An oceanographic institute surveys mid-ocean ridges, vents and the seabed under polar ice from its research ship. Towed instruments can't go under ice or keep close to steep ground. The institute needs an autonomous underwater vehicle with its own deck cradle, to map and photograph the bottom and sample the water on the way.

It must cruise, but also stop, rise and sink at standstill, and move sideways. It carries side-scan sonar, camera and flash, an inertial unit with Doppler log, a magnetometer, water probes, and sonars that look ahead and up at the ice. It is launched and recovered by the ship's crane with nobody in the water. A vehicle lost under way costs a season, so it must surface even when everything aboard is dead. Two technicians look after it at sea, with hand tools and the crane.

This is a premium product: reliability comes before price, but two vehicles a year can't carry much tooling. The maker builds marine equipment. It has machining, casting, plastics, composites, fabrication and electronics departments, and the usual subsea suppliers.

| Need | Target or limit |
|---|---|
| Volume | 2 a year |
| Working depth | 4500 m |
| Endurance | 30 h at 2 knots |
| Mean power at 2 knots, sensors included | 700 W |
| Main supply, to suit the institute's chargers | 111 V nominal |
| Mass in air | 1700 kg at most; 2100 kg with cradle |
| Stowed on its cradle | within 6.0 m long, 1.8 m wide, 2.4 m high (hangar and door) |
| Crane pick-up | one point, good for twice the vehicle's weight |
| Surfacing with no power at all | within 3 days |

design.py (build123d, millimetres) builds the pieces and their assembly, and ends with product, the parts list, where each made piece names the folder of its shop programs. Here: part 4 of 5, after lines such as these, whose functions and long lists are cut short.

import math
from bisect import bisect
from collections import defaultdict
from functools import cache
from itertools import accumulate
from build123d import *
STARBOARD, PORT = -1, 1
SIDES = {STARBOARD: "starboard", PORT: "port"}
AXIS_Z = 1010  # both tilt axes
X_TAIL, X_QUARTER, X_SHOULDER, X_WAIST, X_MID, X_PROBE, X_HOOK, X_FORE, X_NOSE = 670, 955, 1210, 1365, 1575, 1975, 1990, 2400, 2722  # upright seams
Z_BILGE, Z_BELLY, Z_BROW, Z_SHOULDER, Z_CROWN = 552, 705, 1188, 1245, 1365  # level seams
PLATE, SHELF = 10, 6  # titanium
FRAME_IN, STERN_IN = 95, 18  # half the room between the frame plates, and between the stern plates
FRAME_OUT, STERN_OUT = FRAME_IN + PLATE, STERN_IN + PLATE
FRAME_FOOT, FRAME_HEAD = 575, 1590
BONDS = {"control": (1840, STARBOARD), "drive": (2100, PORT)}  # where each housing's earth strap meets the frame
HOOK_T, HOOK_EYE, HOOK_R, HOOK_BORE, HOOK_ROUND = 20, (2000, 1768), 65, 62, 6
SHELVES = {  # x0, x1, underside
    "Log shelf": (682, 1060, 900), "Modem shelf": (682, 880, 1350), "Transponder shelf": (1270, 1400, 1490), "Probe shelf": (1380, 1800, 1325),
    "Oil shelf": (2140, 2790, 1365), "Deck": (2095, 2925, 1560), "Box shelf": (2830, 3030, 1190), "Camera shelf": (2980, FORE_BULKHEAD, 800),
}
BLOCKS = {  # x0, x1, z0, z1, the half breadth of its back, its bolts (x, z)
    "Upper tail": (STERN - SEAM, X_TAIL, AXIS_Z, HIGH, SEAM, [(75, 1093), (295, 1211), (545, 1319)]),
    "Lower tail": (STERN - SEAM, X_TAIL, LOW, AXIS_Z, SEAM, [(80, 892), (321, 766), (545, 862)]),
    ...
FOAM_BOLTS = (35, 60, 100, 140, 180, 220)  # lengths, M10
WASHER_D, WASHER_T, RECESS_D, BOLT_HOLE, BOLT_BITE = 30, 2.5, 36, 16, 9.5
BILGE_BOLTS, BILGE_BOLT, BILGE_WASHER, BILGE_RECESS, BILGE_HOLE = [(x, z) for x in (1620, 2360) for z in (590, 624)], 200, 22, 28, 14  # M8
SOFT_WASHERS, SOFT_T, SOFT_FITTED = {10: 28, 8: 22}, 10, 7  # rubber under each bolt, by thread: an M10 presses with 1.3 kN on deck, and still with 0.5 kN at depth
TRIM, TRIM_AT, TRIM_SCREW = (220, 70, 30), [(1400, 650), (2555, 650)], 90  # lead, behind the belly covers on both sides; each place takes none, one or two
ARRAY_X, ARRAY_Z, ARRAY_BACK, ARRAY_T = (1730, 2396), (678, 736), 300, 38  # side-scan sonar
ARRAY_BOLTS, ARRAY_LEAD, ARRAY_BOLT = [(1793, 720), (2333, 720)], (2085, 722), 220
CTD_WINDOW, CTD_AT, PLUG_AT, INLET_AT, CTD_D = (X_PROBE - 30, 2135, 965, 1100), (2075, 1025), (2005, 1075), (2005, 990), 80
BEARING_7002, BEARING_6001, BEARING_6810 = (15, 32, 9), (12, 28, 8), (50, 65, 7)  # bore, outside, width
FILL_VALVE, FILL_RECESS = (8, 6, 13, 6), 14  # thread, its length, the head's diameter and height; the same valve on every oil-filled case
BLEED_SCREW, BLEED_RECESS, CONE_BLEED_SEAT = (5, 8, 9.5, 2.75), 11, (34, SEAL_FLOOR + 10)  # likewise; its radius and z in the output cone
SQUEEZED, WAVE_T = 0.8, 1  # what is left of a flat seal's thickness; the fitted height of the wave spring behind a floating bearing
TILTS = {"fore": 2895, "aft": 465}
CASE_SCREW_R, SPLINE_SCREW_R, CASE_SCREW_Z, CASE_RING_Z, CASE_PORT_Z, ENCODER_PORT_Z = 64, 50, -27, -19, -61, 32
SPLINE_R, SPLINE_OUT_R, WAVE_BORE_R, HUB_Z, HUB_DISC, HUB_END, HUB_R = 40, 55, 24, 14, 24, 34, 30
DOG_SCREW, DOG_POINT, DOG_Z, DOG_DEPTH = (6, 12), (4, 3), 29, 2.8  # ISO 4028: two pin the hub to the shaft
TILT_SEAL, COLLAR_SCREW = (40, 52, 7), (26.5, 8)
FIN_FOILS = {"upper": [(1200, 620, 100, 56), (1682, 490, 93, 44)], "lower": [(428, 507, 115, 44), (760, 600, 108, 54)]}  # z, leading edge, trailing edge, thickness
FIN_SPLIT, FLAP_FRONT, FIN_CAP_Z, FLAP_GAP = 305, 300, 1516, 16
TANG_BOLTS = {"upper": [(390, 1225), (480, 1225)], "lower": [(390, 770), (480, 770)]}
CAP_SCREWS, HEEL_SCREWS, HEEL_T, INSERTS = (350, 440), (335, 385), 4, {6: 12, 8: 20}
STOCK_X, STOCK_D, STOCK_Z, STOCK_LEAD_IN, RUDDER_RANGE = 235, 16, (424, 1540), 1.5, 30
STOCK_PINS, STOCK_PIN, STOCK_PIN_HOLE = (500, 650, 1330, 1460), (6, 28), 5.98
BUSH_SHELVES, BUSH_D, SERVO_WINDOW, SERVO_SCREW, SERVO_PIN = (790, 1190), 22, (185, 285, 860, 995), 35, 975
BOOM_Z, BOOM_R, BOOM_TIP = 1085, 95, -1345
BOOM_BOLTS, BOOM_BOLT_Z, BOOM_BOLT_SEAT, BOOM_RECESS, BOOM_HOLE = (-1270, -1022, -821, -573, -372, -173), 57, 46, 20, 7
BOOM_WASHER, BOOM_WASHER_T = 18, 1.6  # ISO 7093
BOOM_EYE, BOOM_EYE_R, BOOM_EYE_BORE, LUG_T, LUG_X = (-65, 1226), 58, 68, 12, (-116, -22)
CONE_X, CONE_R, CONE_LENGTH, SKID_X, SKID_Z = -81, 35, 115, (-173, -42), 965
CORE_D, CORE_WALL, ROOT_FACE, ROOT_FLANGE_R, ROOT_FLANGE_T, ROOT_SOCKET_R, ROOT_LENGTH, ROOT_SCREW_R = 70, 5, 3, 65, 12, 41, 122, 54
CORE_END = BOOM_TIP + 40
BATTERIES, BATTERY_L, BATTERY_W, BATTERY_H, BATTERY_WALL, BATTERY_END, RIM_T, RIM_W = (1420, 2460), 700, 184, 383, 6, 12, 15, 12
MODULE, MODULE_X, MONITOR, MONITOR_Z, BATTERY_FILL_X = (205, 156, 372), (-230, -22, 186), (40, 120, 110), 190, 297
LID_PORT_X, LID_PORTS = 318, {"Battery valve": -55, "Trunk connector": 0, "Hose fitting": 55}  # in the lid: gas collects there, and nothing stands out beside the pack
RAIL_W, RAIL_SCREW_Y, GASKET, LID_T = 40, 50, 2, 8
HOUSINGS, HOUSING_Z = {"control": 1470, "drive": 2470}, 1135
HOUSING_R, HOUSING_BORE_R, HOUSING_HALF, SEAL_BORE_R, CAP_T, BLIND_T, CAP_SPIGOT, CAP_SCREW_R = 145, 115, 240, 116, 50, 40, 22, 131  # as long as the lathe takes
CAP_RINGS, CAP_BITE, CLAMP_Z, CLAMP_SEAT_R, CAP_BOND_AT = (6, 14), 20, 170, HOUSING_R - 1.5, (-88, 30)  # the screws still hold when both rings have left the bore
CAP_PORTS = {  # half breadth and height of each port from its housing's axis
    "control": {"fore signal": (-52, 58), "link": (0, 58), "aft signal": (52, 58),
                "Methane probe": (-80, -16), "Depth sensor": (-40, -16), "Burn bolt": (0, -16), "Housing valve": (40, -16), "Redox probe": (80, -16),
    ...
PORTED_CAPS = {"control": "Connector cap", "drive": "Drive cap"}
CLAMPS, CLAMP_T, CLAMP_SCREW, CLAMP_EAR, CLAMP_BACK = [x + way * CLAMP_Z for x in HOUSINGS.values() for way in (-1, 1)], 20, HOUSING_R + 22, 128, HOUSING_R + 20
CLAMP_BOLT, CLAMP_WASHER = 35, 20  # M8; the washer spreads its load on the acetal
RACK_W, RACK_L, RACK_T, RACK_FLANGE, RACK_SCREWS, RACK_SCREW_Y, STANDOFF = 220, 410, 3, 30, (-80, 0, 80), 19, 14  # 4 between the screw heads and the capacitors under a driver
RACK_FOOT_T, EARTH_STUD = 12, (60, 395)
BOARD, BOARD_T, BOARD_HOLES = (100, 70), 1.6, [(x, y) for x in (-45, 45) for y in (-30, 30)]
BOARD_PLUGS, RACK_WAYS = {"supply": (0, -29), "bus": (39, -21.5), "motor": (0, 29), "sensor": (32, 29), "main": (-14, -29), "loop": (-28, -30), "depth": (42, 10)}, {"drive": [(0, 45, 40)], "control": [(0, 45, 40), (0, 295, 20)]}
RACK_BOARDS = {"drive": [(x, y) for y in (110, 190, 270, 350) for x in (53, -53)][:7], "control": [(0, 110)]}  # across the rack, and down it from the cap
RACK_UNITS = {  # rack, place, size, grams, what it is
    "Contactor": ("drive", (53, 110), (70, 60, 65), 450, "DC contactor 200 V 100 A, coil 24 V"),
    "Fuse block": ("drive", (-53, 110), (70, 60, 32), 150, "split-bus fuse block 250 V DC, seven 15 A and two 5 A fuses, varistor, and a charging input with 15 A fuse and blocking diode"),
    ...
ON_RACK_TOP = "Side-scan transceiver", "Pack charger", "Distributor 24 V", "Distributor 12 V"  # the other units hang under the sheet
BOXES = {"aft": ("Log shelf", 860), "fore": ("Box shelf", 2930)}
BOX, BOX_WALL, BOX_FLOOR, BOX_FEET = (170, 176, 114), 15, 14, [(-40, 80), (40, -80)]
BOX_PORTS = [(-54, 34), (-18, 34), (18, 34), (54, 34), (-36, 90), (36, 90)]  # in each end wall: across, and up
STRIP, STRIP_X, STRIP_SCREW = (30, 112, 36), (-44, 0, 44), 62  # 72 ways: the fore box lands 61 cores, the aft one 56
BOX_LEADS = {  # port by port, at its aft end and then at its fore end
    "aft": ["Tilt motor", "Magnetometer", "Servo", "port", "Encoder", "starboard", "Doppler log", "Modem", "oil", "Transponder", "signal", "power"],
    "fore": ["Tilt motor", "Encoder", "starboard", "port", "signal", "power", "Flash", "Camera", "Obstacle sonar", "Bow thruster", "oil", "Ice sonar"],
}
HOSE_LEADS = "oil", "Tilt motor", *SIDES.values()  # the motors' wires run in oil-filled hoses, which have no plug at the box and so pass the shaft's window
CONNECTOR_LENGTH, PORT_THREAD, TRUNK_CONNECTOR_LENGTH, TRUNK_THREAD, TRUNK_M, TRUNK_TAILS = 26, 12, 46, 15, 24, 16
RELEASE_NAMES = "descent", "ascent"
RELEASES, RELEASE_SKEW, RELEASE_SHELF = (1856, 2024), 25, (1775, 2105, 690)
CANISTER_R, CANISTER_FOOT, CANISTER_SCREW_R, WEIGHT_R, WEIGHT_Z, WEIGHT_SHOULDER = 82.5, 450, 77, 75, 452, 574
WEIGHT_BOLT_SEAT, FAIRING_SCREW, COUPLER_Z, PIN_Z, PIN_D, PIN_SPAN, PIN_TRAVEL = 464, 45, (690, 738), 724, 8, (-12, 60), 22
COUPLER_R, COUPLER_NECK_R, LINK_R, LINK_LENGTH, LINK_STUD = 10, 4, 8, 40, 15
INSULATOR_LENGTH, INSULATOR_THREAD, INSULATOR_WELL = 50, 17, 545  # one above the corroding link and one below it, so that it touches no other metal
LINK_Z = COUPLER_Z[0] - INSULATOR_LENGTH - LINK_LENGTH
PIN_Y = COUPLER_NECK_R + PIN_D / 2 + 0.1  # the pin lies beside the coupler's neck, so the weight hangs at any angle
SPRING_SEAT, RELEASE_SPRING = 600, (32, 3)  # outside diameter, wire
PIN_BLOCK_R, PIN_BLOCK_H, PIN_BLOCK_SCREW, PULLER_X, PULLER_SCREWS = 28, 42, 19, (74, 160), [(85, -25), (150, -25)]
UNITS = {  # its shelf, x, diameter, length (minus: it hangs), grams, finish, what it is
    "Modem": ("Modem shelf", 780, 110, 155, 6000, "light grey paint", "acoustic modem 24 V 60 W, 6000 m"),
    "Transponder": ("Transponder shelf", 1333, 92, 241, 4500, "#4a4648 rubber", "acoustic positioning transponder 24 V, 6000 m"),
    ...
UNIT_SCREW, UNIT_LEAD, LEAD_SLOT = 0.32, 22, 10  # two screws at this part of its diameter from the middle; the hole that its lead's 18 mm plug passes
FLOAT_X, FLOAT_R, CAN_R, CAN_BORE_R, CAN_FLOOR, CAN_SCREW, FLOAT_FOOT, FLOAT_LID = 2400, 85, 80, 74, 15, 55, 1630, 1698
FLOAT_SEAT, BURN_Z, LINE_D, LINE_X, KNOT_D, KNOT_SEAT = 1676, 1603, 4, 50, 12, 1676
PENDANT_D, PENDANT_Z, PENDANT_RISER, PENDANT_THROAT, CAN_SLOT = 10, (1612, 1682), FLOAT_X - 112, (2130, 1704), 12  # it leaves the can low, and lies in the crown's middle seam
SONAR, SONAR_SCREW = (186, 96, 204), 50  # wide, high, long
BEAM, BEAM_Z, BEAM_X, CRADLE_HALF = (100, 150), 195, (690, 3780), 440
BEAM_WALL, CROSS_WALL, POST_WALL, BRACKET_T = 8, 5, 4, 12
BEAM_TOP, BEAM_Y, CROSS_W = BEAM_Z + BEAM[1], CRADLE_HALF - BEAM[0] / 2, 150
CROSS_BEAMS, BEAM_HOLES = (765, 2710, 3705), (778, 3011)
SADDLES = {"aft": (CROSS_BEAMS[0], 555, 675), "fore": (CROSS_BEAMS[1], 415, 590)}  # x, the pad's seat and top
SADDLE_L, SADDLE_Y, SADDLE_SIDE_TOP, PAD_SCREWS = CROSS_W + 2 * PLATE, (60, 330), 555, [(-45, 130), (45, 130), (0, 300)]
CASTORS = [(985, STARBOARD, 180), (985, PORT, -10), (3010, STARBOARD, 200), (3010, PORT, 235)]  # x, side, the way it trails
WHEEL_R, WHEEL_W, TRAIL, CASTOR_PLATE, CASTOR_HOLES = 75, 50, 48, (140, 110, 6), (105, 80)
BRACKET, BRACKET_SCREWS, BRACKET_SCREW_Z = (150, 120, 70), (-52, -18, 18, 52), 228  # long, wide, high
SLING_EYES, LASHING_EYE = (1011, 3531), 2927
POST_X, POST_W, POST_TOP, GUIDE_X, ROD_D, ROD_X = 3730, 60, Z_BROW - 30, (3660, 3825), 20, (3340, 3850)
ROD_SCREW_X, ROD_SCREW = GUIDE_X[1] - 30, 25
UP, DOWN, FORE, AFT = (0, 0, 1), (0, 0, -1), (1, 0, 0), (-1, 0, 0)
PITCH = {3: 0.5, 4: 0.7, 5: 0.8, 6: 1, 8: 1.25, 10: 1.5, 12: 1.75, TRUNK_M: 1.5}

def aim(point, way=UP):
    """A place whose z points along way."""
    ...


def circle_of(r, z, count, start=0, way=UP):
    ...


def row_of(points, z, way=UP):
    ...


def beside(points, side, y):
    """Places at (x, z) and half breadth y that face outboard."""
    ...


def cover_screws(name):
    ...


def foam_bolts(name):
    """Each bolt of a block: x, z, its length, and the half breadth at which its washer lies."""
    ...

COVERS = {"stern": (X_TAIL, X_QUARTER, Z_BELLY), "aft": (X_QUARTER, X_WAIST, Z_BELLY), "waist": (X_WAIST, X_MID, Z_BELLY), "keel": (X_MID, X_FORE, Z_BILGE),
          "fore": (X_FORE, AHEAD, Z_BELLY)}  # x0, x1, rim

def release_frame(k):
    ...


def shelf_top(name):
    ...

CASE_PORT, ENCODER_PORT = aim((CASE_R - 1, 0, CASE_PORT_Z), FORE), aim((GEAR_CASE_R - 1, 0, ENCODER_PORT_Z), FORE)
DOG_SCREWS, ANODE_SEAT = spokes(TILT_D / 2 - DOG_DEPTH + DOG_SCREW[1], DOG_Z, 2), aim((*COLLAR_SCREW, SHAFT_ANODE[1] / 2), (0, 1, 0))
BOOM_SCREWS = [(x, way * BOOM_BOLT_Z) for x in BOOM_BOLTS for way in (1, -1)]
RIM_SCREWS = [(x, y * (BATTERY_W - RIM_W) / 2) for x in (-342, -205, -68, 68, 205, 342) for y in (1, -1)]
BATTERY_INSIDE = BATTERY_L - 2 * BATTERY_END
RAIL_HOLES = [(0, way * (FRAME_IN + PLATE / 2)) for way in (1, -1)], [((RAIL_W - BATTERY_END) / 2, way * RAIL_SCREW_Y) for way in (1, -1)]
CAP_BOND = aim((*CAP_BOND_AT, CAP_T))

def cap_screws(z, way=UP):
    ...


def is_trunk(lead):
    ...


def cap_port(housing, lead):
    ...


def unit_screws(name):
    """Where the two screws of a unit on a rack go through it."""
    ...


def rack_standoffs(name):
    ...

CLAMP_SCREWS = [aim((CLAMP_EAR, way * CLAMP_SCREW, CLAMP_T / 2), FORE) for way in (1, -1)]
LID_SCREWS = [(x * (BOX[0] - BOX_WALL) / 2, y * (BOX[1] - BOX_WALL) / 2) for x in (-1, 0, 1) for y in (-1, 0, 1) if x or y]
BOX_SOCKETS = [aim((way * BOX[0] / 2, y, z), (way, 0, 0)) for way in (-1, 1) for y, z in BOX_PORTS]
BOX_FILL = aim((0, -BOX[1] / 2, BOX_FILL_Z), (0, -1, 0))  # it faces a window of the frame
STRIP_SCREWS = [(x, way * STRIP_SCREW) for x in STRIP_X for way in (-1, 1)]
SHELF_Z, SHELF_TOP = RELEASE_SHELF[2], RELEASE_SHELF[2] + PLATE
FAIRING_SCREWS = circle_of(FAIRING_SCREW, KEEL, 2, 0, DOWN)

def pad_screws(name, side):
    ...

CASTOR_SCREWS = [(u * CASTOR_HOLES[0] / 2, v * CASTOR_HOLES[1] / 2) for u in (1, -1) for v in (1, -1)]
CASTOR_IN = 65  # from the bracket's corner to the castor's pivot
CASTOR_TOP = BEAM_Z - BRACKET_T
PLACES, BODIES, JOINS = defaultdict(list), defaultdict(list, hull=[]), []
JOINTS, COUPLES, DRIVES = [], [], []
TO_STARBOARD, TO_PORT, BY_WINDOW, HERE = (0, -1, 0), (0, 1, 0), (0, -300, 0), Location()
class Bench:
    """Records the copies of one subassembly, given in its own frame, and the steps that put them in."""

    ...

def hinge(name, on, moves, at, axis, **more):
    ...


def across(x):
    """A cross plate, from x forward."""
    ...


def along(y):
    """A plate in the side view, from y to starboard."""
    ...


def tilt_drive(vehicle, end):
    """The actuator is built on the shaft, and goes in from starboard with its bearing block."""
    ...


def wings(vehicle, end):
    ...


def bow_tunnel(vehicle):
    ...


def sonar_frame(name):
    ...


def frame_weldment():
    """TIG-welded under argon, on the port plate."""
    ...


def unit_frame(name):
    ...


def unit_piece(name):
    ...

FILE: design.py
def sensors(vehicle):
    heads = {"Modem": "Modem head", "Beacon": "Beacon lens"}
    for name, (shelf, _, d, length, *_) in UNITS.items():
        place = unit_frame(name)
        parts = [vehicle.copy(unit_piece(name), place), *[vehicle.copy(heads[name], place * Pos(0, 0, length)) for _ in range(name in heads)]]
        if name == "Antenna":
            vehicle.steps.append({"put": parts, "path": [[0, 0, 30], [0, -200, 0]]})
        else:
            vehicle.step(parts, TO_STARBOARD if shelf in ("Probe shelf", "Oil shelf") else UP if length > 0 else DOWN, 600 if name == "Beacon" else 330)
        vehicle.screws("Cap screw M6x16", [place * p for p in circle_of(UNIT_SCREW * d, -SHELF, 2, 90, DOWN)], 250 if name == "Modem" else None)
    for name, thick in (("Obstacle sonar", PLATE), ("Ice sonar", SHELF)):
        place = sonar_frame(name)
        vehicle.put(name, place, vehicle.way(UP, place), 200)
        by_tunnel = [(0, 0, -230), BY_WINDOW] * (name == "Ice sonar")
        vehicle.screws(f"Cap screw M6x{thick + 10}", [place * p for p in circle_of(SONAR_SCREW, -thick, 2, 0, DOWN)], before=by_tunnel)
    probe = Location(Plane(origin=(CTD_AT[0], -FRAME_OUT, CTD_AT[1]), x_dir=DOWN, z_dir=TO_STARBOARD))
    vehicle.put("CTD probe", probe, TO_STARBOARD, 50)
    vehicle.screws("Cap screw M6x20", [probe * p for p in circle_of(UNIT_SCREW * CTD_D, -PLATE, 2, 90, DOWN)], before=[(150, 0, 0), BY_WINDOW])
    vehicle.screws("Deck plug", beside([PLUG_AT], STARBOARD, FRAME_OUT), 30)
    vehicle.screws("Sample inlet", beside([INLET_AT], STARBOARD, FRAME_OUT), 30)
    for x, side in BONDS.values():
        vehicle.screws("Cap screw M6x10", [aim((x, side * FRAME_IN, HOUSING_Z), (0, -side, 0))], before=[(-250 if x < X_HOOK else 250, 0, 0), BY_WINDOW])


def recovery_float(vehicle):
    """When its bolt is burnt through, the spring throws the float out, and it draws the line after it."""
    foot, bench = shelf_top("Deck"), Bench("recovery float", Pos(FLOAT_X, 0, 0))
    can = bench.put("Float can")
    bolt, socket = bench.step([bench.copy("Burn bolt", body="float"), bench.copy("Burn socket")], travel=130)
    bench.put("Line coil", Pos(0, 0, foot + CAN_FLOOR), travel=130, rests=can)
    bench.put("Float spring", Pos(0, 0, foot + CAN_FLOOR), travel=130, rests=can)
    bench.put("Corroding link", Pos(0, 0, FLOAT_FOOT), travel=130, body="float")  # it frees the float when there is no power to burn the bolt
    bench.put("Float", travel=80, body="float")
    bench.put("Float nut", travel=40, body="float")
    vehicle.fit(bench, UP, 150)
    vehicle.screws("Cap screw M6x20", [bench.frame * p for p in circle_of(CAN_SCREW, foot - SHELF, 2, 90, DOWN)])
    JOINTS.append({"name": "float", "type": "slide", "on": "hull", "moves": "float", "at": bench.at(0, 0, FLOAT_FOOT), "axis": list(UP), "range": [0, 130], "comes_out": True, "holds_by": [bolt, socket]})


def trim_weights(vehicle):
    for side in SIDES:
        for x, z in TRIM_AT:
            vehicle.put("Trim weight", Location(Plane(origin=(x, side * FRAME_OUT, z), x_dir=FORE, z_dir=(0, side, 0))), (0, side, 0), 60)
            vehicle.screws("Cap screw M8x40", beside([(x + way * TRIM_SCREW, z) for way in (1, -1)], side, FRAME_OUT + TRIM[2]))


def box_frame(end):
    shelf, x = BOXES[end]
    return Pos(x, 0, shelf_top(shelf))


def box_fitting(lead):
    return "Hose fitting" if lead in HOSE_LEADS else "Trunk connector" if is_trunk(lead) else "Connector"


def junction_box(vehicle, end):
    bench = Bench(f"{end} junction box", box_frame(end))
    turn = Rot(0, 0, 180 * (end == "fore"))
    bench.put("Junction box", turn)
    bench.screws("Fill valve", [turn * BOX_FILL], 12)
    for place, name in zip(BOX_SOCKETS, BOX_LEADS[end]):
        bench.screws(box_fitting(name), [place], 18)
    bench.step([bench.copy("Terminal strip", Pos(x, 0, BOX_FLOOR)) for x in STRIP_X], travel=110)
    bench.screws("Cap screw M4x12", row_of(STRIP_SCREWS, BOX_FLOOR + 4), 110)
    bench.put("Box gasket", Pos(0, 0, BOX[2]), travel=20)
    bench.put("Box lid", Pos(0, 0, BOX[2] + SQUEEZED * GASKET), travel=20)
    bench.screws("Cap screw M5x20", row_of(LID_SCREWS, BOX[2] + SQUEEZED * GASKET + LID_T))
    bench.screws("Box valve", [aim((0, 0, BOX[2] + SQUEEZED * GASKET + LID_T))], 12)
    vehicle.fit(bench, TO_STARBOARD, 250)
    vehicle.screws("Cap screw M6x20", [bench.frame * p for p in row_of(BOX_FEET, -SHELF, DOWN)], 700 if end == "fore" else None)


def battery_frame(k):
    """Its x points aft, where the ports of both packs are clear of the housings."""
    return Pos(BATTERIES[k], 0, FRAME_FOOT) * Rot(0, 0, 180)


LID_Z = BATTERY_H + RIM_T + SQUEEZED * GASKET


def battery(vehicle, k):
    bench = Bench(f"battery {k + 1}", battery_frame(k))
    floor = bench.put("Battery floor")
    walls = [bench.put("Battery side", along(y), travel=20, weld=floor) for y in (BATTERY_W / 2, BATTERY_WALL - BATTERY_W / 2)]
    ends = [bench.put("Battery end", Rot(0, 0, turn) * across(BATTERY_INSIDE / 2), way, 20, weld=[floor, *walls]) for turn, way in ((0, FORE), (180, AFT))]
    bench.put("Battery rim", Pos(0, 0, BATTERY_H), travel=20, weld=walls + ends)
    bench.screws("Fill valve", [aim((BATTERY_FILL_X, 0, 0), DOWN)], 12)
    bench.step([bench.copy("Cell module", Pos(x, 0, BATTERY_WALL), glue=floor) for x in MODULE_X])
    bench.put("Battery monitor", Pos(MODULE_X[2] + (MODULE[0] + MONITOR[0]) / 2, 0, MONITOR_Z), glue=f"Cell module-{3 * k + 3}")
    bench.put("Battery gasket", Pos(0, 0, BATTERY_H + RIM_T), travel=20)
    lid = Bench(f"battery lid {k + 1}", bench.frame * Pos(0, 0, LID_Z))  # its tails are plugged into the monitor before it is laid on
    lid.put("Battery lid")
    for piece, y in LID_PORTS.items():
        lid.screws(piece, row_of([(LID_PORT_X, y)], LID_T), 20)
    bench.fit(lid, UP, 30)
    bench.screws("Cap screw M5x16", row_of(RIM_SCREWS, LID_Z + LID_T))
    vehicle.fit(bench, DOWN, 600)
    for turn in (0, 180):
        place = bench.frame * Rot(0, 0, turn) * Pos((BATTERY_L - RAIL_W) / 2, 0, -PLATE)
        vehicle.put("Battery rail", place, DOWN, 150)
        vehicle.screws("Cap screw M6x20", [place * p for row in RAIL_HOLES for p in row_of(row, 0, DOWN)])


def housing_frame(name):
    """Its z points to the middle of the vehicle, its y up."""
    way = 1 if HOUSINGS[name] < X_HOOK else -1
    return Location(Plane(origin=(HOUSINGS[name], 0, HOUSING_Z), x_dir=(0, way, 0), z_dir=(way, 0, 0)))


RACK_PLACE = Pos(0, 0, HOUSING_HALF - CAP_SPIGOT) * Rot(-90, 0, 0)


def rack_piece(unit):
    return "Leak probe" if unit == "Drive leak probe" else unit


def housing(vehicle, name):
    frame = housing_frame(name)
    bench, rack = Bench(f"{name} housing", frame), Bench(f"{name} rack", frame * RACK_PLACE)
    tray = rack.put(f"{name.capitalize()} rack")
    rack.step([rack.copy("Standoff", Pos(x, y, 0), press=tray) for x, y in rack_standoffs(name)], DOWN, 20)
    rack.put("Rack foot", Pos(0, RACK_L, 0) * Rot(-90, 0, 0), (0, 1, 0), 20)
    rack.screws("Cap screw M4x12", [aim((x, RACK_L - RACK_T, RACK_SCREW_Y), (0, -1, 0)) for x in RACK_SCREWS])
    for x, y, d in RACK_WAYS[name]:
        rack.put(f"Grommet {d}", Pos(x, y, 0), travel=20)
    if name == "drive":
        rack.screws("Cap screw M6x12", row_of([EARTH_STUD], 0, DOWN))
        rack.screws("Lock nut M6", row_of([EARTH_STUD], RACK_T), 30)
    for unit, (where, (x, y), *_) in RACK_UNITS.items():
        if where == name:
            top = unit in ON_RACK_TOP
            rack.put(rack_piece(unit), Pos(x, y, RACK_T) if top else Pos(x, y, 0) * Rot(180, 0, 0), UP if top else DOWN, 20)
            rack.screws("Cap screw M4x10", row_of(unit_screws(unit), 0, DOWN) if top else row_of(unit_screws(unit), RACK_T))
    rack.step([rack.copy("Motor driver" if name == "drive" else "Safety board", Pos(x, y, STANDOFF)) for x, y in RACK_BOARDS[name]], UP, 30)
    rack.screws("Cap screw M3x8", row_of(rack_standoffs(name), STANDOFF + BOARD_T))
    bench.put("Pressure tube")
    for piece, turn, thick in ((PORTED_CAPS[name], HERE, CAP_T), ("Blind cap", Rot(0, 180, 0), BLIND_T)):
        cap = Bench(f"{name} {piece.lower()}", frame * turn * Pos(0, 0, HOUSING_HALF))
        cap.put(piece)
        for z in CAP_RINGS:
            cap.put("Cap O-ring", Pos(0, 0, -z), DOWN, 30)
        if piece != "Blind cap":
            for lead in CAP_PORTS[name]:
                cap.screws(lead if lead in ("Depth sensor", "Housing valve") else "Trunk connector" if is_trunk(lead) else "Connector", [cap_port(name, lead)], 18)
            cap.screws("Cap screw M6x10", [CAP_BOND])
            cap.fit(rack, DOWN, 30)
            cap.screws("Cap screw M5x12", [aim((x, RACK_SCREW_Y, -CAP_SPIGOT - RACK_T), DOWN) for x in RACK_SCREWS])
        bench.fit(cap, DOWN if piece == "Blind cap" else UP, 480)
        bench.screws(f"Cap screw M8x{thick + CAP_BITE}", [turn * p for p in cap_screws(HOUSING_HALF + thick)])
    stations = [x for x in CLAMPS if abs(x - HOUSINGS[name]) < HOUSING_HALF]
    for side in (PORT, STARBOARD):
        if side == STARBOARD:
            vehicle.fit(bench, TO_STARBOARD, 300)
        for x in stations:
            place = Location(Plane(origin=(x - side * CLAMP_T / 2, 0, HOUSING_Z), x_dir=(0, side, 0), z_dir=(side, 0, 0)))
            vehicle.put("Housing clamp", place, (0, side, 0), 80)
            vehicle.screws(f"Clamp bolt M8x{CLAMP_BOLT}", [place * p * Pos(0, 0, WASHER_T) for p in CLAMP_SCREWS])


def release(vehicle, k):
    name = RELEASE_NAMES[k]
    bench, pin, weight = Bench(name, release_frame(k)), f"{name} pin", f"{name} weight"
    bench.steps = vehicle.steps
    bench.put("Canister", come=DOWN, travel=150)
    bench.screws("Cap screw M5x20", circle_of(CANISTER_SCREW_R, SHELF_TOP, 2, 30))
    bench.steps.append({"put": [bench.copy("Pin block")], "path": [[0, 0, 140], [sum(RELEASES) / 2 - RELEASES[k], 0, 0], list(BY_WINDOW)]})
    bench.screws("Cap screw M6x50", circle_of(PIN_BLOCK_SCREW, SHELF_TOP + PIN_BLOCK_H, 2, 90))
    hanger = Bench(f"{name} hanger", bench.frame, weight)
    chain = Bench(f"{name} link", bench.frame, weight)
    lower = chain.put("Link insulator", Pos(0, 0, LINK_Z - INSULATOR_LENGTH))
    chain.put("Corroding link", Pos(0, 0, LINK_Z), travel=20)  # it parts by itself after the longest dive, whatever has failed
    chain.put("Link insulator", Pos(0, 0, LINK_Z + LINK_LENGTH), travel=20)
    chain.screws(f"Stud M10x{2 * LINK_STUD}", [aim((0, 0, COUPLER_Z[0] + LINK_STUD))])
    coupler = chain.put("Coupler", travel=20)
    ballast = hanger.put("Drop weight")
    hanger.fit(chain, UP, 150)
    hanger.screws("Cap screw M10x100", [aim((0, 0, WEIGHT_BOLT_SEAT), DOWN)], glue=lower)  # set so that the pin enters, and locked
    hanger.put("Weight fairing", come=DOWN, travel=20)
    hanger.screws("Sunk screw M6x20", FAIRING_SCREWS)
    hanger.put("Release spring", Pos(0, 0, SPRING_SEAT), travel=200, rests=ballast)  # it stands in the well, and is lost with the weight
    bench.fit(hanger, DOWN, 330)  # on a jack, until the actuator's end switch shows that the pin is home
    lying = aim((0, PIN_Y, PIN_Z), FORE)
    case, rod = bench.copy("Puller case", Pos(0, PIN_Y, 0)), bench.copy("Puller rod", lying, pin)
    bench.steps.append({"put": [case, rod], "path": [[0, 0, 140], list(BY_WINDOW)]})
    bench.screws("Cap screw M5x16", [Pos(0, PIN_Y, 0) * p for p in row_of(PULLER_SCREWS, SHELF_TOP + 8)], 140, before=[BY_WINDOW])
    catch = bench.copy("Release pin", lying, pin, glue=rod)  # its thread sets its reach, and is locked
    bench.steps.append({"put": [catch], "path": [bench.way((-90, 0, 0)), [0, 0, 140], [150 - 300 * k, 0, 0], list(BY_WINDOW)]})
    JOINTS.append({"name": pin, "type": "slide", "on": "hull", "moves": pin, "at": bench.at(0, PIN_Y, PIN_Z), "axis": bench.way(FORE), "range": [0, PIN_TRAVEL]})
    JOINTS.append({"name": weight, "type": "slide", "on": "hull", "moves": weight, "at": bench.at(0, 0, WEIGHT_SHOULDER), "axis": list(DOWN), "range": [0, 320],
                   "after": {pin: PIN_TRAVEL}, "comes_out": True, "holds_by": [catch, coupler]})
    DRIVES.append({"joint": pin, "by": [case, rod], "rated": 500, "peak": 750, "speed": 15})


def rudder(vehicle, bush_shelves):
    for shelf, z in zip(bush_shelves, BUSH_SHELVES):
        bush = vehicle.put("Rudder bush", Pos(STOCK_X, 0, z), travel=25, press=shelf)
        vehicle.put("Circlip", Pos(STOCK_X, 0, z - 1.45), DOWN, 15, snap=bush)
    seat = Pos(STOCK_X, 0, SERVO_WINDOW[2] + PLATE)
    case, output = vehicle.step([vehicle.copy("Servo case", seat), vehicle.copy("Servo output", seat, "rudder")], TO_STARBOARD, 160)
    vehicle.screws("Cap screw M6x16", [seat * p for p in circle_of(SERVO_SCREW * math.sqrt(2), 8, 4, 45)], 100)
    stock = vehicle.put("Rudder stock", Pos(STOCK_X, 0, 0), UP, 850, "rudder")
    vehicle.put("Stock pin", aim((STOCK_X, -STOCK_PIN[1] / 2, SERVO_PIN), TO_PORT), TO_PORT, 40, "rudder", press=stock)
    for name in TANG_BOLTS:
        fin = vehicle.put(f"{name.capitalize()} fin", come=UP if name == "upper" else DOWN, travel=200)
        seats = [aim((x, 0, FIN_CAP_Z)) for x in CAP_SCREWS] if name == "upper" else [aim((x, 0, FIN_FOILS[name][0][0]), DOWN) for x in HEEL_SCREWS]
        vehicle.screws("Insert M8x20" if name == "upper" else "Insert M6x12", seats, press=fin)
        vehicle.screws("Sunk screw M8x55", beside(TANG_BOLTS[name], STARBOARD, STERN_OUT))
    hinge("rudder", "hull", "rudder", (STOCK_X, 0, AXIS_Z), UP, range=[-RUDDER_RANGE, RUDDER_RANGE])
    DRIVES.append({"joint": "rudder", "by": [case, output], "rated": 15, "peak": 30, "speed": 30})
    return stock


def flaps(vehicle, stock):
    vehicle.put("Upper flap", travel=350, body="rudder")
    vehicle.put("Lower flap", come=DOWN, travel=350, body="rudder")
    vehicle.step([vehicle.copy("Stock pin", aim((STOCK_X, -STOCK_PIN[1] / 2, z), TO_PORT), "rudder", press=stock) for z in STOCK_PINS], TO_STARBOARD, 40)
    vehicle.put("Fin cap", travel=60)
    vehicle.screws("Cap screw M8x120", [aim((x, 0, FIN_CAP_Z + 96)) for x in CAP_SCREWS], 200)
    heel = FIN_FOILS["lower"][0][0] - HEEL_T
    vehicle.put("Heel plate", Pos(0, 0, heel), DOWN, 20)
    vehicle.screws("Cap screw M6x16", [aim((x, 0, heel), DOWN) for x in HEEL_SCREWS])


def boom(vehicle):
    bench, aft = Bench("boom spine"), lambda x: aim((x, 0, BOOM_Z), AFT)
    root = bench.put("Boom root", aft(ROOT_FACE))
    bench.put("Boom eye", along(LUG_T / 2), travel=30, weld=root)
    bench.put("Boom lug", along(LUG_T / 2), DOWN, 30, weld=root)
    core = bench.put("Boom core", aft(ROOT_FACE - ROOT_FLANGE_T), AFT, 150, glue=root)
    bench.put("Magnetometer", aft(CORE_END + 260), AFT, 280, glue=core)
    vehicle.fit(bench, AFT, 50)
    vehicle.screws("Cap screw M8x20", [aft(ROOT_FACE) * p for p in circle_of(ROOT_SCREW_R, ROOT_FLANGE_T, 8, 22.5)])
    for side in SIDES:
        vehicle.put("Boom half", Location(Plane(origin=(0, 0, BOOM_Z), x_dir=FORE, z_dir=(0, side, 0))), (0, side, 0), 120)
    screws = [(x, BOOM_Z + z) for x, z in BOOM_SCREWS]
    for side in SIDES:
        vehicle.screws("Boom washer", beside(screws, side, BOOM_BOLT_SEAT), 60)
    vehicle.screws("Cap screw M6x110", beside(screws, STARBOARD, BOOM_BOLT_SEAT + BOOM_WASHER_T), 160)
    vehicle.screws("Lock nut M6", beside(screws, PORT, BOOM_BOLT_SEAT + BOOM_WASHER_T), 60)
    vehicle.screws("Stud M8x55", [aim((CONE_X, 0, BOOM_Z - BOOM_R + 16 - 55), DOWN)], 30)
    vehicle.put("Boom skid", come=DOWN, travel=60)
    vehicle.put("Guide cone", aim((CONE_X, 0, SKID_Z), DOWN), DOWN, 40)


def soft_bolts(vehicle, m, side, bolts):
    """Bolts are x, z, length and the half breadth of the washer. Each is drawn down until its rubber is 3 thinner, and locked."""
    vehicle.screws(f"Soft washer M{m}", [place for x, z, _, seat in bolts for place in beside([(x, z)], side, seat - SOFT_FITTED)], 100)
    for x, z, length, seat in bolts:
        vehicle.screws(f"Foam bolt M{m}x{length}", beside([(x, z)], side, seat + WASHER_T), length + 80)


def skin(vehicle):
    for side, word in SIDES.items():
        for name in BLOCKS:
            vehicle.put(f"{name} {word}", come=(0, side, 0), travel=620)
            soft_bolts(vehicle, 10, side, foam_bolts(name))
        soft_bolts(vehicle, 8, side, [(x, z, BILGE_BOLT, FRAME_OUT + BILGE_BOLT - BOLT_BITE - WASHER_T) for x, z in BILGE_BOLTS])
        array = Bench(f"{word} array")  # it is offered up with the spacers on its screws
        array.put("Side-scan array", Pos(sum(ARRAY_X) / 2, 0, 0) * Rot(0, 0, 90 + 90 * side) * along(-ARRAY_BACK))
        array.screws(f"Cap screw M10x{ARRAY_BOLT}", beside(ARRAY_BOLTS, side, FRAME_OUT + ARRAY_BOLT - BOLT_BITE), ARRAY_BOLT + 40)
        array.step([array.copy("Array spacer", place) for place in beside(ARRAY_BOLTS, side, FRAME_OUT)], (0, -side, 0), ARRAY_BOLT)
        vehicle.fit(array, (0, side, 0), ARRAY_BOLT + 60)
    for name in COVERS:
        vehicle.put(f"{name.capitalize()} cover", come=DOWN, travel=300)
        vehicle.screws("Sunk screw M5x16", cover_screws(name))


def cradle(vehicle):
    """MAG-welded and painted; it comes under the vehicle with its rod drawn back."""
    bench, mid = Bench("cradle"), BEAM_Z + BEAM[1] / 2
    beams = [bench.put("Beam", Location(Plane(origin=(BEAM_X[0], side * BEAM_Y, mid), x_dir=TO_PORT, z_dir=FORE))) for side in SIDES]
    weld = lambda piece, place, to, come=UP: bench.put(piece, place, come, 250, weld=to)
    cross = [weld("Cross beam", Location(Plane(origin=(x, BEAM[0] - CRADLE_HALF, mid), x_dir=FORE, z_dir=TO_PORT)), beams) for x in CROSS_BEAMS]
    for (name, (x, seat, _)), under in zip(SADDLES.items(), cross):
        cheeks = [weld("End plate" if name == "aft" else "Fore cheek", across(x - SADDLE_L / 2), [under, *beams] if name == "aft" else under),
                  weld(f"{name.capitalize()} cheek", across(x + CROSS_W / 2), under)]
        for beam, side in zip(beams, SIDES):
            turn = Pos(x, 0, 0) * Rot(0, 0, 90 - 90 * side)
            weld("Saddle seat", turn * Pos(0, 0, seat - PLATE), cheeks)
            wall = weld("Saddle side", turn * along(SADDLE_Y[1] + PLATE), [under, *cheeks])
            weld("Saddle gusset", turn * Pos(0, SADDLE_Y[1] + PLATE, BEAM_TOP) * across(-PLATE / 2), [wall, beam])
    for beam, side in zip(beams, SIDES):
        for x in (*SLING_EYES, LASHING_EYE):
            weld("Cradle eye", Pos(x, 0, BEAM_TOP + 42) * along(side * (BEAM_Y + 25) + LUG_T / 2), beam)
    post = weld("Bow post", Pos(POST_X, 0, BEAM_TOP), cross[2])
    guide = weld("Rod guide", Location(Plane(origin=(GUIDE_X[0], 0, Z_BROW), x_dir=TO_PORT, z_dir=FORE)), post)
    for side in SIDES:
        weld("Post cheek", along(side * (POST_W + SHELF) / 2 + SHELF / 2), [post, guide], (0, side, 0))
    for name in SADDLES:
        for side, word in SIDES.items():
            bench.put(f"{name.capitalize()} pad {word}", travel=200)
            bench.screws("Cap screw M10x20", pad_screws(name, side), 200)
    for k, (x, side, trail) in enumerate(CASTORS):
        corner = Location(Plane(origin=(x, side * (CRADLE_HALF + BRACKET_T), CASTOR_TOP), x_dir=(0, -side, 0), z_dir=(-side, 0, 0)))
        bench.put("Castor bracket", corner, DOWN, 80)
        bench.screws("Cap screw M8x20", beside([(x + u, BRACKET_SCREW_Z) for u in BRACKET_SCREWS], side, CRADLE_HALF + BRACKET_T))
        pivot = Pos(x, side * (CRADLE_HALF + BRACKET_T - CASTOR_IN), 0)
        axle = pivot * Rot(0, 0, trail) * aim((TRAIL, 0, WHEEL_R), TO_PORT)
        fork, wheel = f"castor {k + 1}", f"wheel {k + 1}"
        bench.step([bench.copy("Castor plate", pivot), bench.copy("Castor fork", pivot * Rot(0, 0, trail), fork), bench.copy("Castor wheel", axle, wheel)], DOWN, 50)
        for way in (1, -1):
            places = row_of([p for p in CASTOR_SCREWS if p[0] * way > 0], CASTOR_TOP - CASTOR_PLATE[2], DOWN)
            bench.screws("Cap screw M10x16", [pivot * p for p in places], 16.5, before=[(150 * way, 0, 0), (0, 0, -200)])
        hinge(fork, "hull", fork, tuple(pivot.position), UP)
        hinge(wheel, fork, wheel, tuple(axle.position), bench.way(UP, axle))
    vehicle.fit(bench, DOWN, 1300)
    rod = vehicle.put("Bow rod", aim((ROD_X[0], 0, Z_BROW), FORE), FORE, 520, "bow rod")
    clamp = vehicle.screws(f"Cap screw M10x{ROD_SCREW}", [aim((ROD_SCREW_X, 0, Z_BROW + ROD_D / 2 + ROD_SCREW))])  # its tip bears on the rod, its head stands free
    JOINTS.append({"name": "bow rod", "type": "slide", "on": "hull", "moves": "bow rod", "at": [GUIDE_X[0], 0, Z_BROW], "axis": list(FORE), "range": [0, GUIDE_X[1] - ROD_X[0] + 5],
                   "comes_out": True, "holds_by": [*clamp, rod]})


def lay_out():
    vehicle = Bench("vehicle")
    frame, bush_shelves = frame_weldment()
    vehicle.steps += frame.steps
    recovery_float(vehicle)
    sensors(vehicle)
    for end in TILTS:
        junction_box(vehicle, end)
        tilt_drive(vehicle, end)
    bow_tunnel(vehicle)
    stock = rudder(vehicle, bush_shelves)
    for k in range(len(RELEASES)):
        release(vehicle, k)
    for k in range(len(BATTERIES)):
        battery(vehicle, k)
    for name in HOUSINGS:
        housing(vehicle, name)
    trim_weights(vehicle)
    skin(vehicle)
    boom(vehicle)
    flaps(vehicle, stock)
    for end in TILTS:
        wings(vehicle, end)
    cradle(vehicle)
    return vehicle.steps


def copies(piece, shape):
    return [place * shape for place in PLACES[piece]]


# ---------------------------------------------------------------- what each piece is
ORANGE, RED, CRADLE_BLUE, CREAM = "#e8821c paint", "#dc3a1c paint", "#48647a paint", "#cfc8ba paint"
TITANIUM, TITANIUM_ALLOY, STAINLESS, ALUMINIUM, ACETAL, STEEL = "titanium grade 2", "titanium grade 5", "stainless steel 316", "aluminium 6061-T6", "acetal (POM)", "mild steel S235"
BOTH = list(SIDES.values())
# The blocks hold 1100 l. With both weights on, the vehicle is 26 kg heavy under water; with one it is neutral, and with none 26 kg light
HOUSING_PIECES = ["Pressure tube", *PORTED_CAPS.values(), "Blind cap"]
GRADES = {"foam": "syntactic foam 0.48 g/cm3, rated for 4500 m", **dict.fromkeys(HOUSING_PIECES, "titanium Ti-6Al-4V, grade 5, forged and annealed")}
MADE = [  # material, finish, pieces
    ("foam", ORANGE, [f"{name} {word}" for name in BLOCKS for word in BOTH] + ["Boom half"]),
    ("foam", "#b8b8c0 paint", ["Float"]),
    ("ASA", "#e8821c plastic", [f"{name.capitalize()} cover" for name in COVERS]),
    ("HDPE", "#e8821c plastic", ["Weight fairing"]),
    ("PA12", RED, [f"{end} plane {word}" for end in ("Fore", "Aft") for word in BOTH] + ["Upper fin", "Lower fin", "Fin cap", "Upper flap", "Lower flap"]),
    ("PA12", "#2a2c30 paint", ["Propeller starboard", "Propeller port", "Bow propeller", "Tunnel", "Boom skid"]),
    ("PA12", "#d8d4c8 plastic", [f"{end} pad {word}" for end in ("Fore", "Aft") for word in BOTH]),
    (TITANIUM, "titanium", ["Frame plate", "Stern plate port", "Stern plate starboard", "Aft bulkhead", "Fore bulkhead", "Hook post", "Lifting hook", *SHELVES, "Release shelf", "Sonar shelf",
                            "Bush shelf", "Servo shelf", "Boom plate", "Tow socket", "Aft rib", "Fore rib", "Modem guard rod", "Modem guard ring", "Sounder guard rod", "Sounder guard ring",
                            "Mast rod", "Mast yoke", "Cable rail", "Battery rail", "Boom root", "Boom eye", "Boom lug"]),
    (TITANIUM_ALLOY, "titanium", HOUSING_PIECES),
    (TITANIUM, "titanium", ["Battery floor", "Battery side", "Battery end", "Battery rim", "Battery lid", "Canister", "Array spacer"]),
    (STAINLESS, "stainless steel", ["Plunger", "Motor shaft", "Tilt shaft", "Bearing block", "Rotor shaft", "Output hub", "Clamp ring", "Stop lever", "Rudder stock", "Heel plate", "Release pin", "Bow rod"]),
    ("phosphor bronze", "bronze", ["Coupler"]),
    ("stainless steel 304", "stainless steel", ["Compensator spring", "Release spring", "Float spring"]),
    (ALUMINIUM, RED, ["Pod head", "Pod nose", "Motor tube", "Bearing carrier"]),
    (ALUMINIUM, "#3a3e42 paint", ["Short nose", "Bow head", "Motor cover", "Motor housing", "Gear housing"]),
    (ALUMINIUM, "#66727c paint", ["Guide cone"]),
    ("aluminium 5052-H32", "aluminium", ["Drive rack", "Control rack"]),
    (ACETAL, "#dc3a1c plastic", ["Output cone"]),
    (ACETAL, "#2a2c30 plastic", ["Tip cone", "Float can", "Junction box"]),
    (ACETAL, "white plastic", ["Liner", "Rudder bush", "Housing clamp", "Pin block", "Rack foot"]),
    ("phenolic laminate", "#8a7a4a plastic", ["Boom core", "Link insulator", "Float nut"]),
    ("PET", "clear", ["Box lid"]),
    ("rubber NBR", "black rubber", ["Battery gasket", "Box gasket"]),
    ("FR4", "green", ["Motor driver", "Safety board"]),
    (STEEL, "zinc steel", ["Drop weight"]),
    (STEEL, CRADLE_BLUE, ["Beam", "Cross beam", "Saddle side", "Saddle gusset", "Castor bracket", "Cradle eye"]),
    (STEEL, CREAM, ["End plate", "Aft cheek", "Fore cheek", "Saddle seat"]),
    (STEEL, "#98a2b4 paint", ["Bow post", "Rod guide", "Post cheek"]),
]
STANDARDS = {"Cap screw": "ISO4762", "Button screw": "ISO7380", "Sunk screw": "ISO10642", "Stud": "ROD", "Lock nut": "ISO7040"}

O_RINGS = {"Tube O-ring": (69.8, 2), "Cone O-ring": (65, 2), "Cover O-ring": (108.8, 2), "Case O-ring": (138.8, 2), "Cap O-ring": (227.2, 3)}


def thread(m, start, end, male=False):
    return {"male": male, "d": m, "pitch": PITCH[m], "from": list(start), "to": list(end)}


def tapped(m, places, depth):
    return [thread(m, p.position, (p * Pos(0, 0, -depth)).position) for p in places]


def bought(what, grams, finish="stainless steel", material=None, threads=()):
    return {"bought": what, "grams": grams, "finish": finish, **({"material": material} if material else {}), **({"threads": list(threads)} if threads else {})}


def piece_list():
    pieces = {name: {"folder": name.lower().replace(" ", "_"), "material": material, "finish": finish, **{"grade": GRADES[key] for key in (material, name) if key in GRADES}}
              for material, finish, names in MADE for name in names}
    pieces["Release pin"]["threads"] = [thread(PIN_D, (0, 0, PIN_SPAN[1]), (0, 0, PIN_SPAN[1] - 12), True)]
    pieces["Guide cone"]["threads"] = tapped(8, [aim((0, 0, 0), DOWN)], 20)
    pieces["Boom lug"]["threads"] = tapped(8, [aim((CONE_X, BOOM_Z - BOOM_R + 0.5, LUG_T / 2), (0, -1, 0))], 18)
    pieces |= {f"Insert M{m}x{length}": {"bought": f"INSERT M{m}x{length}"} for m, length in INSERTS.items()}
    for name in PLACES:
        kind, _, size = name.rpartition(" ")
        if kind in STANDARDS:
            pieces[name] = {"bought": f"{STANDARDS[kind]} {size}", "finish": "stainless steel", "material": STAINLESS}
    for m, length, washer in [*[(10, length, WASHER_D) for length in FOAM_BOLTS], (8, BILGE_BOLT, BILGE_WASHER)]:
        pieces[f"Foam bolt M{m}x{length}"] = bought(f"dark-anodised titanium socket screw M{m}x{length} with captive {washer} mm washer", round((0.35 * length + 15) * (m / 10) ** 2), "#4a3a2c paint", TITANIUM,
                                                    [thread(m, (0, 0, -max(length - 32, WASHER_T)), (0, 0, -length), True)])
    pieces[f"Clamp bolt M8x{CLAMP_BOLT}"] = bought(f"socket screw M8x{CLAMP_BOLT} with captive {CLAMP_WASHER} mm washer", 23, "stainless steel", STAINLESS,
                                                   [thread(8, (0, 0, 28 - CLAMP_BOLT), (0, 0, -CLAMP_BOLT), True)])
    for m, d in SOFT_WASHERS.items():
        pieces[f"Soft washer M{m}"] = bought(f"rubber spring washer {d} x {m}, {SOFT_T} free and {SOFT_FITTED} fitted, 70 Shore A", d // 4, "black rubber", "rubber EPDM")
    for name, (bore, cord) in O_RINGS.items():
        pieces[name] = {"bought": f"ORING {bore}x{cord}", "finish": "black rubber", "material": "rubber NBR"}
    for ring, part in (("inner", 0.35), ("outer", 0.65)):
        pieces[f"Bearing 6001 {ring}"] = {"bought": "BEARING 6001"}
        pieces[f"Bearing 7002 {ring}"] = bought("angular-contact ball bearing 7002, 15 x 32 x 9", round(30 * part))
        pieces[f"Bearing 6810 {ring}"] = bought("thin-section ball bearing 6810, 50 x 65 x 7", round(52 * part))
        pieces[f"Output bearing {ring}"] = bought("slim crossed-roller bearing 120 x 136 x 8, C0 24 kN", round(170 * part))
    for size in (BEARING_6001, BEARING_6810):
        pieces[f"Wave spring {size[1]}"] = bought(f"wave spring washer for a {size[1]} mm bearing seat, 3 mm free", size[1] // 14, material="stainless spring steel 301")
    for name, (_, _, d, _, grams, finish, what) in UNITS.items():
        pieces[unit_piece(name)] = bought(what, grams, finish, threads=tapped(6, circle_of(UNIT_SCREW * d, 0, 2, 90, DOWN), 14))
    for name, (_, _, size, grams, what) in RACK_UNITS.items():
        pieces[rack_piece(name)] = bought(what, grams, "black plastic", threads=tapped(4, circle_of(size[0] / 2 - 15, 0, 2, 0, DOWN), 9))
    for d in {row[2] for rows in RACK_WAYS.values() for row in rows}:
        pieces[f"Grommet {d}"] = bought(f"push-in rubber grommet for a {d} mm hole in {RACK_T} mm sheet", d // 6, "black rubber", "rubber NBR")
    for name, rating in (("Thruster", "1000 rpm 5 N m"), ("Tunnel", "1500 rpm 3.2 N m")):
        motor = f"frameless brushless motor 72 x 140, 111 V 500 W {rating}, oil-cooled"
        pieces |= {f"{name} stator": bought(motor, 2500, "copper"), f"{name} rotor": bought(motor, 1000)}
    male = lambda m, depth, z=0: [thread(m, (0, 0, z), (0, 0, z - depth), True)]
    port, burn = male(12, PORT_THREAD), "burn-wire release 24 V 1 A, socket with plug-in bolt, whose head is insulating plastic with a 28 mm collar"
    clamping = tapped(6, [ANODE_SEAT * Pos(0, 0, -COLLAR_SCREW[1] - 1)], 13)
    clip = lambda what, grams: {**bought(what, grams, material="stainless spring steel 301"), "flexible": True}
    sonar = tapped(6, circle_of(SONAR_SCREW, 0, 2, 0, DOWN), 14)
    tilt_motor = "frameless brushless motor 112 x 24 with Hall sensors, 111 V 150 W 1.2 N m, oil-cooled"
    gear, seal, encoder = "strain wave reducer, flat hat type with Oldham hub, size 32, 100:1", "sprung mechanical shaft seal 15 x 28", "absolute magnetic ring encoder 60 mm bore, 12 V, CAN with 120 ohm terminator"
    servo, puller = "self-compensated hollow-shaft servo actuator 24 V 40 W, 15 N m, with encoder", "self-compensated linear actuator with spring return and end switches, 24 V 20 W, 500 N, 22 mm stroke"
    castor = "heavy-duty swivel castor with brake, 150 mm cast nylon wheel, 1000 kg"
    return pieces | {
        "Hall ring": bought("Hall sensor ring 72 mm, 5 V", 15, "green plastic"),
        "Seal head": bought(seal, 45), "Seal seat": bought(seal, 10, "white plastic"), "Thrust washer": bought("water-lubricated polymer thrust washer 16 x 36 x 4", 5, "#c8b060 plastic"),
        "Diaphragm": bought("rolling diaphragm 50 mm", 8, "black rubber", "rubber NBR"), "Drive pin": {"bought": "ISO2338 4x28", "material": STAINLESS}, "Stock pin": {"bought": "ISO2338 6x28", "material": STAINLESS},
        "Trunk connector": bought("wet-mate bulkhead connector with face O-ring and locking plug, M24x1.5, inserts to 12 x 15 A with 24 signal pins, or 2 x 50 A with 6, 600 V, 6000 m", 220, "black rubber", TITANIUM, male(TRUNK_M, TRUNK_THREAD)),
        "Pod connector": bought("long-neck wet-mate bulkhead connector with face O-ring and locking plug, M12, 9 pins, 600 V 10 A, 6000 m", 110, "black rubber", "brass C360", port),
        "Battery valve": bought("relief and bleed valve for oil-filled boxes, opens at 0.6 bar, M12 with face O-ring", 25, threads=male(12, LID_T)),
        "Box valve": bought("relief and bleed valve for oil-filled boxes, opens at 0.7 bar, M12 with face O-ring", 25, threads=male(12, LID_T)),
        "Fill valve": bought("oil fill valve with sprung ball check and sealing cap, M8 with face O-ring", 8, threads=male(*FILL_VALVE[:2])),
        "Bleed screw": bought("self-sealing bleed screw M5x8 with O-ring under its head", 2, threads=male(*BLEED_SCREW[:2])),
        "Housing valve": bought("pressure relief valve with vacuum port, opens at 0.35 bar, M12 with face O-ring, 6000 m", 20, "titanium", threads=port),
        "Depth sensor": bought("pressure transducer 600 bar, 5 V, M12 with face O-ring", 30, "titanium", threads=port),
        "Sample inlet": bought("bulkhead inlet tube 12 x 6 with strainer and hose nipple, M12", 100, "titanium", threads=male(12, PLATE)),
        "Corroding link": bought("galvanic timed release, magnesium between two M10 cathode studs, 5 kN, parts after 2 days in cold sea water", 40, "aluminium",
                                 threads=male(10, LINK_STUD, LINK_LENGTH + LINK_STUD) + male(10, LINK_STUD)),
        "Trim weight": bought("plastic-coated lead trim weight 220 x 70 x 30", 5200, "black plastic"), "Boom washer": bought("wide washer ISO 7093 M6", 3, material=STAINLESS),
        "Shaft anode": bought("slit zinc shaft anode 40 x 66 x 40", 600, "zinc", threads=clamping),
        "Connector": bought("wet-mate bulkhead connector with face O-ring and locking plug, M12, 600 V, 6000 m", 60, "black rubber", "brass C360", port),
        "Tilt stator": bought(tilt_motor, 850, "copper"), "Tilt rotor": bought(tilt_motor, 400), "Wave generator": bought(gear, 250), "Flexspline": bought(gear, 300),
        "Circular spline": bought(gear, 480, threads=tapped(5, circle_of(SPLINE_SCREW_R, HUB_Z, 8, 22.5), HUB_Z + 1)),
        "Encoder ring": bought(encoder, 40), "Encoder reader": bought(encoder, 15, "green plastic"), "Shaft seal": bought("rubber-cased rotary lip seal 40 x 52 x 7", 15, "black rubber", "rubber NBR"),
        "Key": bought("parallel key DIN 6885 B 12 x 8 x 20", 15), "Dog screw": bought("dog-point set screw ISO 4028 M6x12", 2, material=STAINLESS, threads=male(DOG_SCREW[0], DOG_SCREW[1] - DOG_POINT[1])),
        "Circlip": clip("external spring clip DIN 471 22 x 1.2", 2), "Shaft clip": clip("external spring clip DIN 471 15 x 1", 1), "Retaining ring": clip("internal spiral spring clip for a 136 bore, 1.5 thick", 27),
        "Buffer": bought("rubber buffer 20 x 28 on a steel core, M8", 40, "black rubber", threads=tapped(8, [aim((0, 0, 0), DOWN)], 15)),
        "Servo case": bought(servo, 1500, "#3a3e42 paint"), "Servo output": bought(servo, 400), "Puller case": bought(puller, 600, "#3a3e42 paint"),
        "Puller rod": bought(puller, 70, threads=[thread(PIN_D, (0, 0, PIN_SPAN[1] - 10), (0, 0, PIN_SPAN[1] + 1))]),
        "Cell module": bought("pressure-tolerant lithium polymer module 37 V 100 Ah with protection and thermistor", 25500, "#4060a0 plastic"),
        "Battery monitor": bought("potted battery monitor with 40 A fuse, precharge and two-pole contactor, closed by a 12 V loop", 1100, "black plastic"),
        "Hose fitting": bought("compression fitting for 8 x 5 hose with face O-ring, M12", 30, threads=port),
        "Standoff": {"bought": f"STANDOFF M3x{STANDOFF}"}, "Terminal strip": bought("two-tier terminal strip 24 ways, 9 mm pitch, 600 V 20 A", 180, "grey plastic"),
        "Modem head": bought(UNITS["Modem"][6], 1500, "#33363c rubber"), "Beacon lens": bought(UNITS["Beacon"][6], 150, "#8c8890 plastic"),
        "Obstacle sonar": bought("multibeam obstacle sonar 24 V 20 W, 6000 m", 7500, "#26282a rubber", threads=sonar), "Ice sonar": bought("multibeam ice sonar 24 V 20 W, 6000 m", 7500, "#26282a rubber", threads=sonar),
        "Side-scan array": bought("bathymetric side-scan sonar array 150 kHz, 6000 m", 4200, "#1e2022 rubber"), "Magnetometer": bought("three-axis magnetometer 12 V 1 W, 6000 m", 1400, "titanium"),
        "CTD probe": bought("conductivity, temperature and depth probe 12 V 3 W, 6000 m", 2800, "#50565a paint", threads=tapped(6, circle_of(UNIT_SCREW * CTD_D, 0, 2, 90, DOWN), 14)),
        "Deck plug": bought("deck socket for charging 150 V 15 A, Ethernet and three switch loops, with its run plug, M24x1.5", 500, "black rubber", threads=male(TRUNK_M, PLATE)),
        "Line coil": bought("coil of floating HMPE recovery line: 14 m of 4 mm messenger, spliced to a 5 m lifting pendant of 10 mm, 100 kN, with an eye at each end", 420, "yellow plastic"),
        "Burn bolt": bought(burn, 17, "black plastic", threads=tapped(10, [aim((0, 0, FLOAT_FOOT))], INSULATOR_THREAD)), "Burn socket": bought(burn, 50, threads=male(12, CAN_FLOOR, shelf_top("Deck") + CAN_FLOOR)),
        "Castor plate": bought(castor, 900, "zinc steel"), "Castor fork": bought(castor, 1900, "zinc steel"), "Castor wheel": bought(castor, 1000, "#d8d4c8 plastic"),
    }


# ---------------------------------------------------------------- cables and hoses
POWER_TRUNK, SIGNAL_TRUNK, BATTERY_LEAD, HOSE, SENSOR_LEAD, WIRE, PHASE, CORE = 16, 13, 10, 8, 5, 3, 2, 1.5  # diameters
MOTOR_LEADS = "Tilt motor", "Bow thruster", *SIDES.values()
EARTH, HOSE_CLEAR = "green and yellow plastic", "#d8c890 plastic"
BEND = 3.2  # radius in diameters
TRUNK_Z, LEAD_Z, HOSE_Z, MAST_LANE, RISER_AFT, RISER_FORE = 1286, 1290, 1318, 1525, 1005, 3072  # lanes inside the frame


def cable(d, points, finish="black rubber", bodies=("hull",), split=99):
    """Straight runs with a bend at each point; from the point numbered split on, it lies in the second body."""
    points, through = [Vector(p) for p in points], []
    ways = [(b - a).normalized() for a, b in zip(points, points[1:])]
    note = lambda k, p, way: through.append([bodies[-1] if k >= split else bodies[0], [round(v, 2) for v in p], [round(v, 4) for v in way]])
    note(0, points[0], ways[0])
    for k, (a, b) in enumerate(zip(ways, ways[1:]), 1):
        half = math.radians(a.get_angle(b)) / 2
        reach = BEND * d * math.tan(half)
        note(k, points[k] - a * reach, a)
        if half > 0.3:
            note(k, points[k] + (b - a).normalized() * (BEND * d * (1 / math.cos(half) - 1)), (a + b).normalized())
        if half > 0.001:
            note(k, points[k] + b * reach, b)
    note(len(points) - 1, points[-1], ways[-1])
    return {"d": d, "finish": finish, "through": through}


def within(frame, *points):
    return [tuple((frame * Pos(*p)).position) for p in points]


def plug_length(lead):
    return TRUNK_CONNECTOR_LENGTH if is_trunk(lead) else CONNECTOR_LENGTH


def to_box(end, name, x):
    """The last two points of a cable that comes to its plug on a junction box by a bend at x."""
    tip = (box_frame(end) * BOX_SOCKETS[BOX_LEADS[end].index(name)] * Pos(0, 0, plug_length(name))).position
    return [(x, tip.Y, tip.Z), tuple(tip)]


def to_cap(housing, name, reach):
    """The same at a housing's cap, by a bend so far from the plug."""
    return within(housing_frame(housing) * Pos(0, 0, HOUSING_HALF) * cap_port(housing, name), (0, 0, plug_length(name) + reach), (0, 0, plug_length(name)))


def rise(ends, z):
    """Puts an upright run from height z before the last two points."""
    return [(*ends[0][:2], z), *ends]


def from_unit(name, z):
    foot = unit_frame(name).position
    return [tuple(foot), (foot.X, 0, z)]


def from_battery(k, piece, z):
    """From the fitting on a pack's lid up to height z."""
    (tip,) = within(battery_frame(k), (LID_PORT_X, LID_PORTS[piece], LID_Z + LID_T + (CONNECTOR_LENGTH if piece == "Hose fitting" else TRUNK_CONNECTOR_LENGTH)))
    return [tip, (*tip[:2], z)]


def trunks():
    """Moulded cables for power and signals, tied to the rails. The power trunks hold 3 phases and 5 Hall wires for each motor, and the earth cores."""
    aft, lane = RISER_AFT + 42, BOX_PORTS[-1][0]
    runs = [(POWER_TRUNK, to_cap("drive", "aft power", 70)[::-1] + [(1970, lane, TRUNK_Z), *rise(to_box("aft", "power", aft), TRUNK_Z)]),
            (POWER_TRUNK, to_cap("drive", "fore power", 54)[::-1] + rise(to_box("fore", "power", 2080), TRUNK_Z)[1:]),
            (SIGNAL_TRUNK, to_cap("control", "aft signal", 44)[::-1] + [(1850, -lane, TRUNK_Z), *rise(to_box("aft", "signal", aft), TRUNK_Z)]),
            (SIGNAL_TRUNK, to_cap("control", "fore signal", 110)[::-1] + to_box("fore", "signal", 2010)),
            (SIGNAL_TRUNK, to_cap("control", "link", 110)[::-1] + [(X_HOOK - 20, 0, HOUSING_Z + 35), *to_cap("drive", "link", 110)]),
            (BATTERY_LEAD, from_battery(0, "Trunk connector", LEAD_Z) + [(1905, 0, LEAD_Z), *to_cap("drive", "battery 1", 229)]),
            (BATTERY_LEAD, from_battery(1, "Trunk connector", 1062) + [(2068, 0, 1062), *to_cap("drive", "battery 2", 66)]),
            (BATTERY_LEAD, [(PLUG_AT[0], -FRAME_IN, PLUG_AT[1]), (PLUG_AT[0], -40, PLUG_AT[1]), *to_cap("drive", "Deck plug", 100)])]
    return [cable(d, run, "#d8701c rubber") for d, run in runs]


def hoses():
    """Each compensator keeps a battery full, or a junction box and, through it, a tilt drive. Each case is filled by its valve from below, without vacuum, until oil
    leaves the bleeds on top of it and of the compensator; these are shut, and oil is pumped on until the compensator is at its level."""
    runs = [from_unit("Aft compensator", LEAD_Z + 14) + [(1670, 18, LEAD_Z + 14), (1600, 18, LEAD_Z), *rise(to_box("aft", "oil", RISER_AFT), LEAD_Z)],
            from_unit("Fore compensator", HOSE_Z + 16) + [(2770, -36, HOSE_Z + 32), *rise(to_box("fore", "oil", RISER_FORE - 3), HOSE_Z + 32)],
            from_unit("Aft battery compensator", HOSE_Z) + [(2150, -55, HOSE_Z), (1860, -55, HOSE_Z), (1800, -55, LEAD_Z), *from_battery(0, "Hose fitting", LEAD_Z)[::-1]],
            from_unit("Fore battery compensator", HOSE_Z + 12) + [(2330, -74, HOSE_Z + 12), (1984, -74, HOSE_Z + 12), (1984, -74, 1040), (2045, -55, 1040), *from_battery(1, "Hose fitting", 1040)[::-1]],
            tilt_plug("aft", CASE_PORT, 40) + [(660, CASE_PORT_Z, 945), *to_box("aft", "Tilt motor", 715)],
            tilt_plug("fore", CASE_PORT, 34) + [(3025, CASE_PORT_Z, 1140), *rise(to_box("fore", "Tilt motor", 2790), 1140)]]
    return [cable(HOSE, run, HOSE_CLEAR) for run in runs]


def sample_line():
    """The pump draws the passing sea from the inlet in the flank through both probes, and lets it out into the flooded hull."""
    top = lambda name, y: (UNITS[name][1], y, shelf_top(UNITS[name][0]) + UNITS[name][3])
    over = lambda name, y, z=1530: (*top(name, y)[:2], z)
    (x, z), lane = INLET_AT, 1555
    runs = [[(x, -FRAME_IN, z), (x, -66, z), (1900, -66, z), (1865, -78, 1030), (1865, -78, lane), (1600, -78, lane), over("Methane probe", -20, lane), top("Methane probe", -20)]]
    runs += [[top(a, y), over(a, y), over(b, y), top(b, y)] for a, b, y in (("Methane probe", "Redox probe", 15), ("Redox probe", "Sample pump", -15))]
    (pump, _, _), (probe, _, _) = top("Sample pump", 0), top("Methane probe", 0)
    lead = [(pump, 26.5, 1400), (pump, 72, 1400), (probe, 72, 1400), (probe, 48.5, 1400)]
    return [cable(HOSE, run, "white plastic") for run in runs] + [cable(SENSOR_LEAD, lead)]


def recovery_line():
    """The coil's two ends. The messenger is knotted in the float, and the crew haul the pendant's free eye to the crane by it. The pendant's other eye is spliced
    through the lifting eye; under load it lifts out of the can's slot and the crown's seam. It is seven times as strong as the vehicle is heavy."""
    fore, (low, high), bend = (lambda z: (FLOAT_X + LINE_X, 0, z)), PENDANT_Z, BEND * PENDANT_D
    throat, eye = Vector(PENDANT_THROAT[0], 0, PENDANT_THROAT[1]), Vector(HOOK_EYE[0], 0, HOOK_EYE[1])
    way, aside = (throat - eye).normalized(), Vector(0, bend + 1, 0)
    crown = eye + way * (HOOK_BORE / 2 - PENDANT_D / 2 - 1)
    pendant = [(FLOAT_X - CAN_BORE_R, 0, low), (PENDANT_RISER, 0, low), (PENDANT_RISER, 0, high), throat + way * ((throat.Z - high) / -way.Z), throat]
    splice = [throat, crown + way * (bend + 15) + aside, crown + aside, crown - aside, crown + way * (bend + 15) - aside, throat]
    return [cable(LINE_D, [fore(FLOAT_FOOT), fore(KNOT_SEAT)], "yellow plastic", ("hull", "float"), 1), cable(KNOT_D, [fore(KNOT_SEAT), fore(KNOT_SEAT + KNOT_D)], "yellow plastic", ("float",)),
            cable(PENDANT_D, pendant, "grey plastic"), cable(PENDANT_D, splice, "grey plastic")]


def earth_straps():
    """From each housing, which lies in plastic clamps, to the frame."""
    out = []
    for name, (x, side) in BONDS.items():
        start = (housing_frame(name) * Pos(0, 0, HOUSING_HALF) * CAP_BOND * Pos(0, 0, 6)).position
        out.append(cable(WIRE, [start, (x - math.copysign(40, x - start.X), start.Y, start.Z), (x - math.copysign(16, x - start.X), side * (FRAME_IN - 3), HOUSING_Z),
                                (x - math.copysign(5, x - start.X), side * (FRAME_IN - 3), HOUSING_Z)], EARTH))
    return out
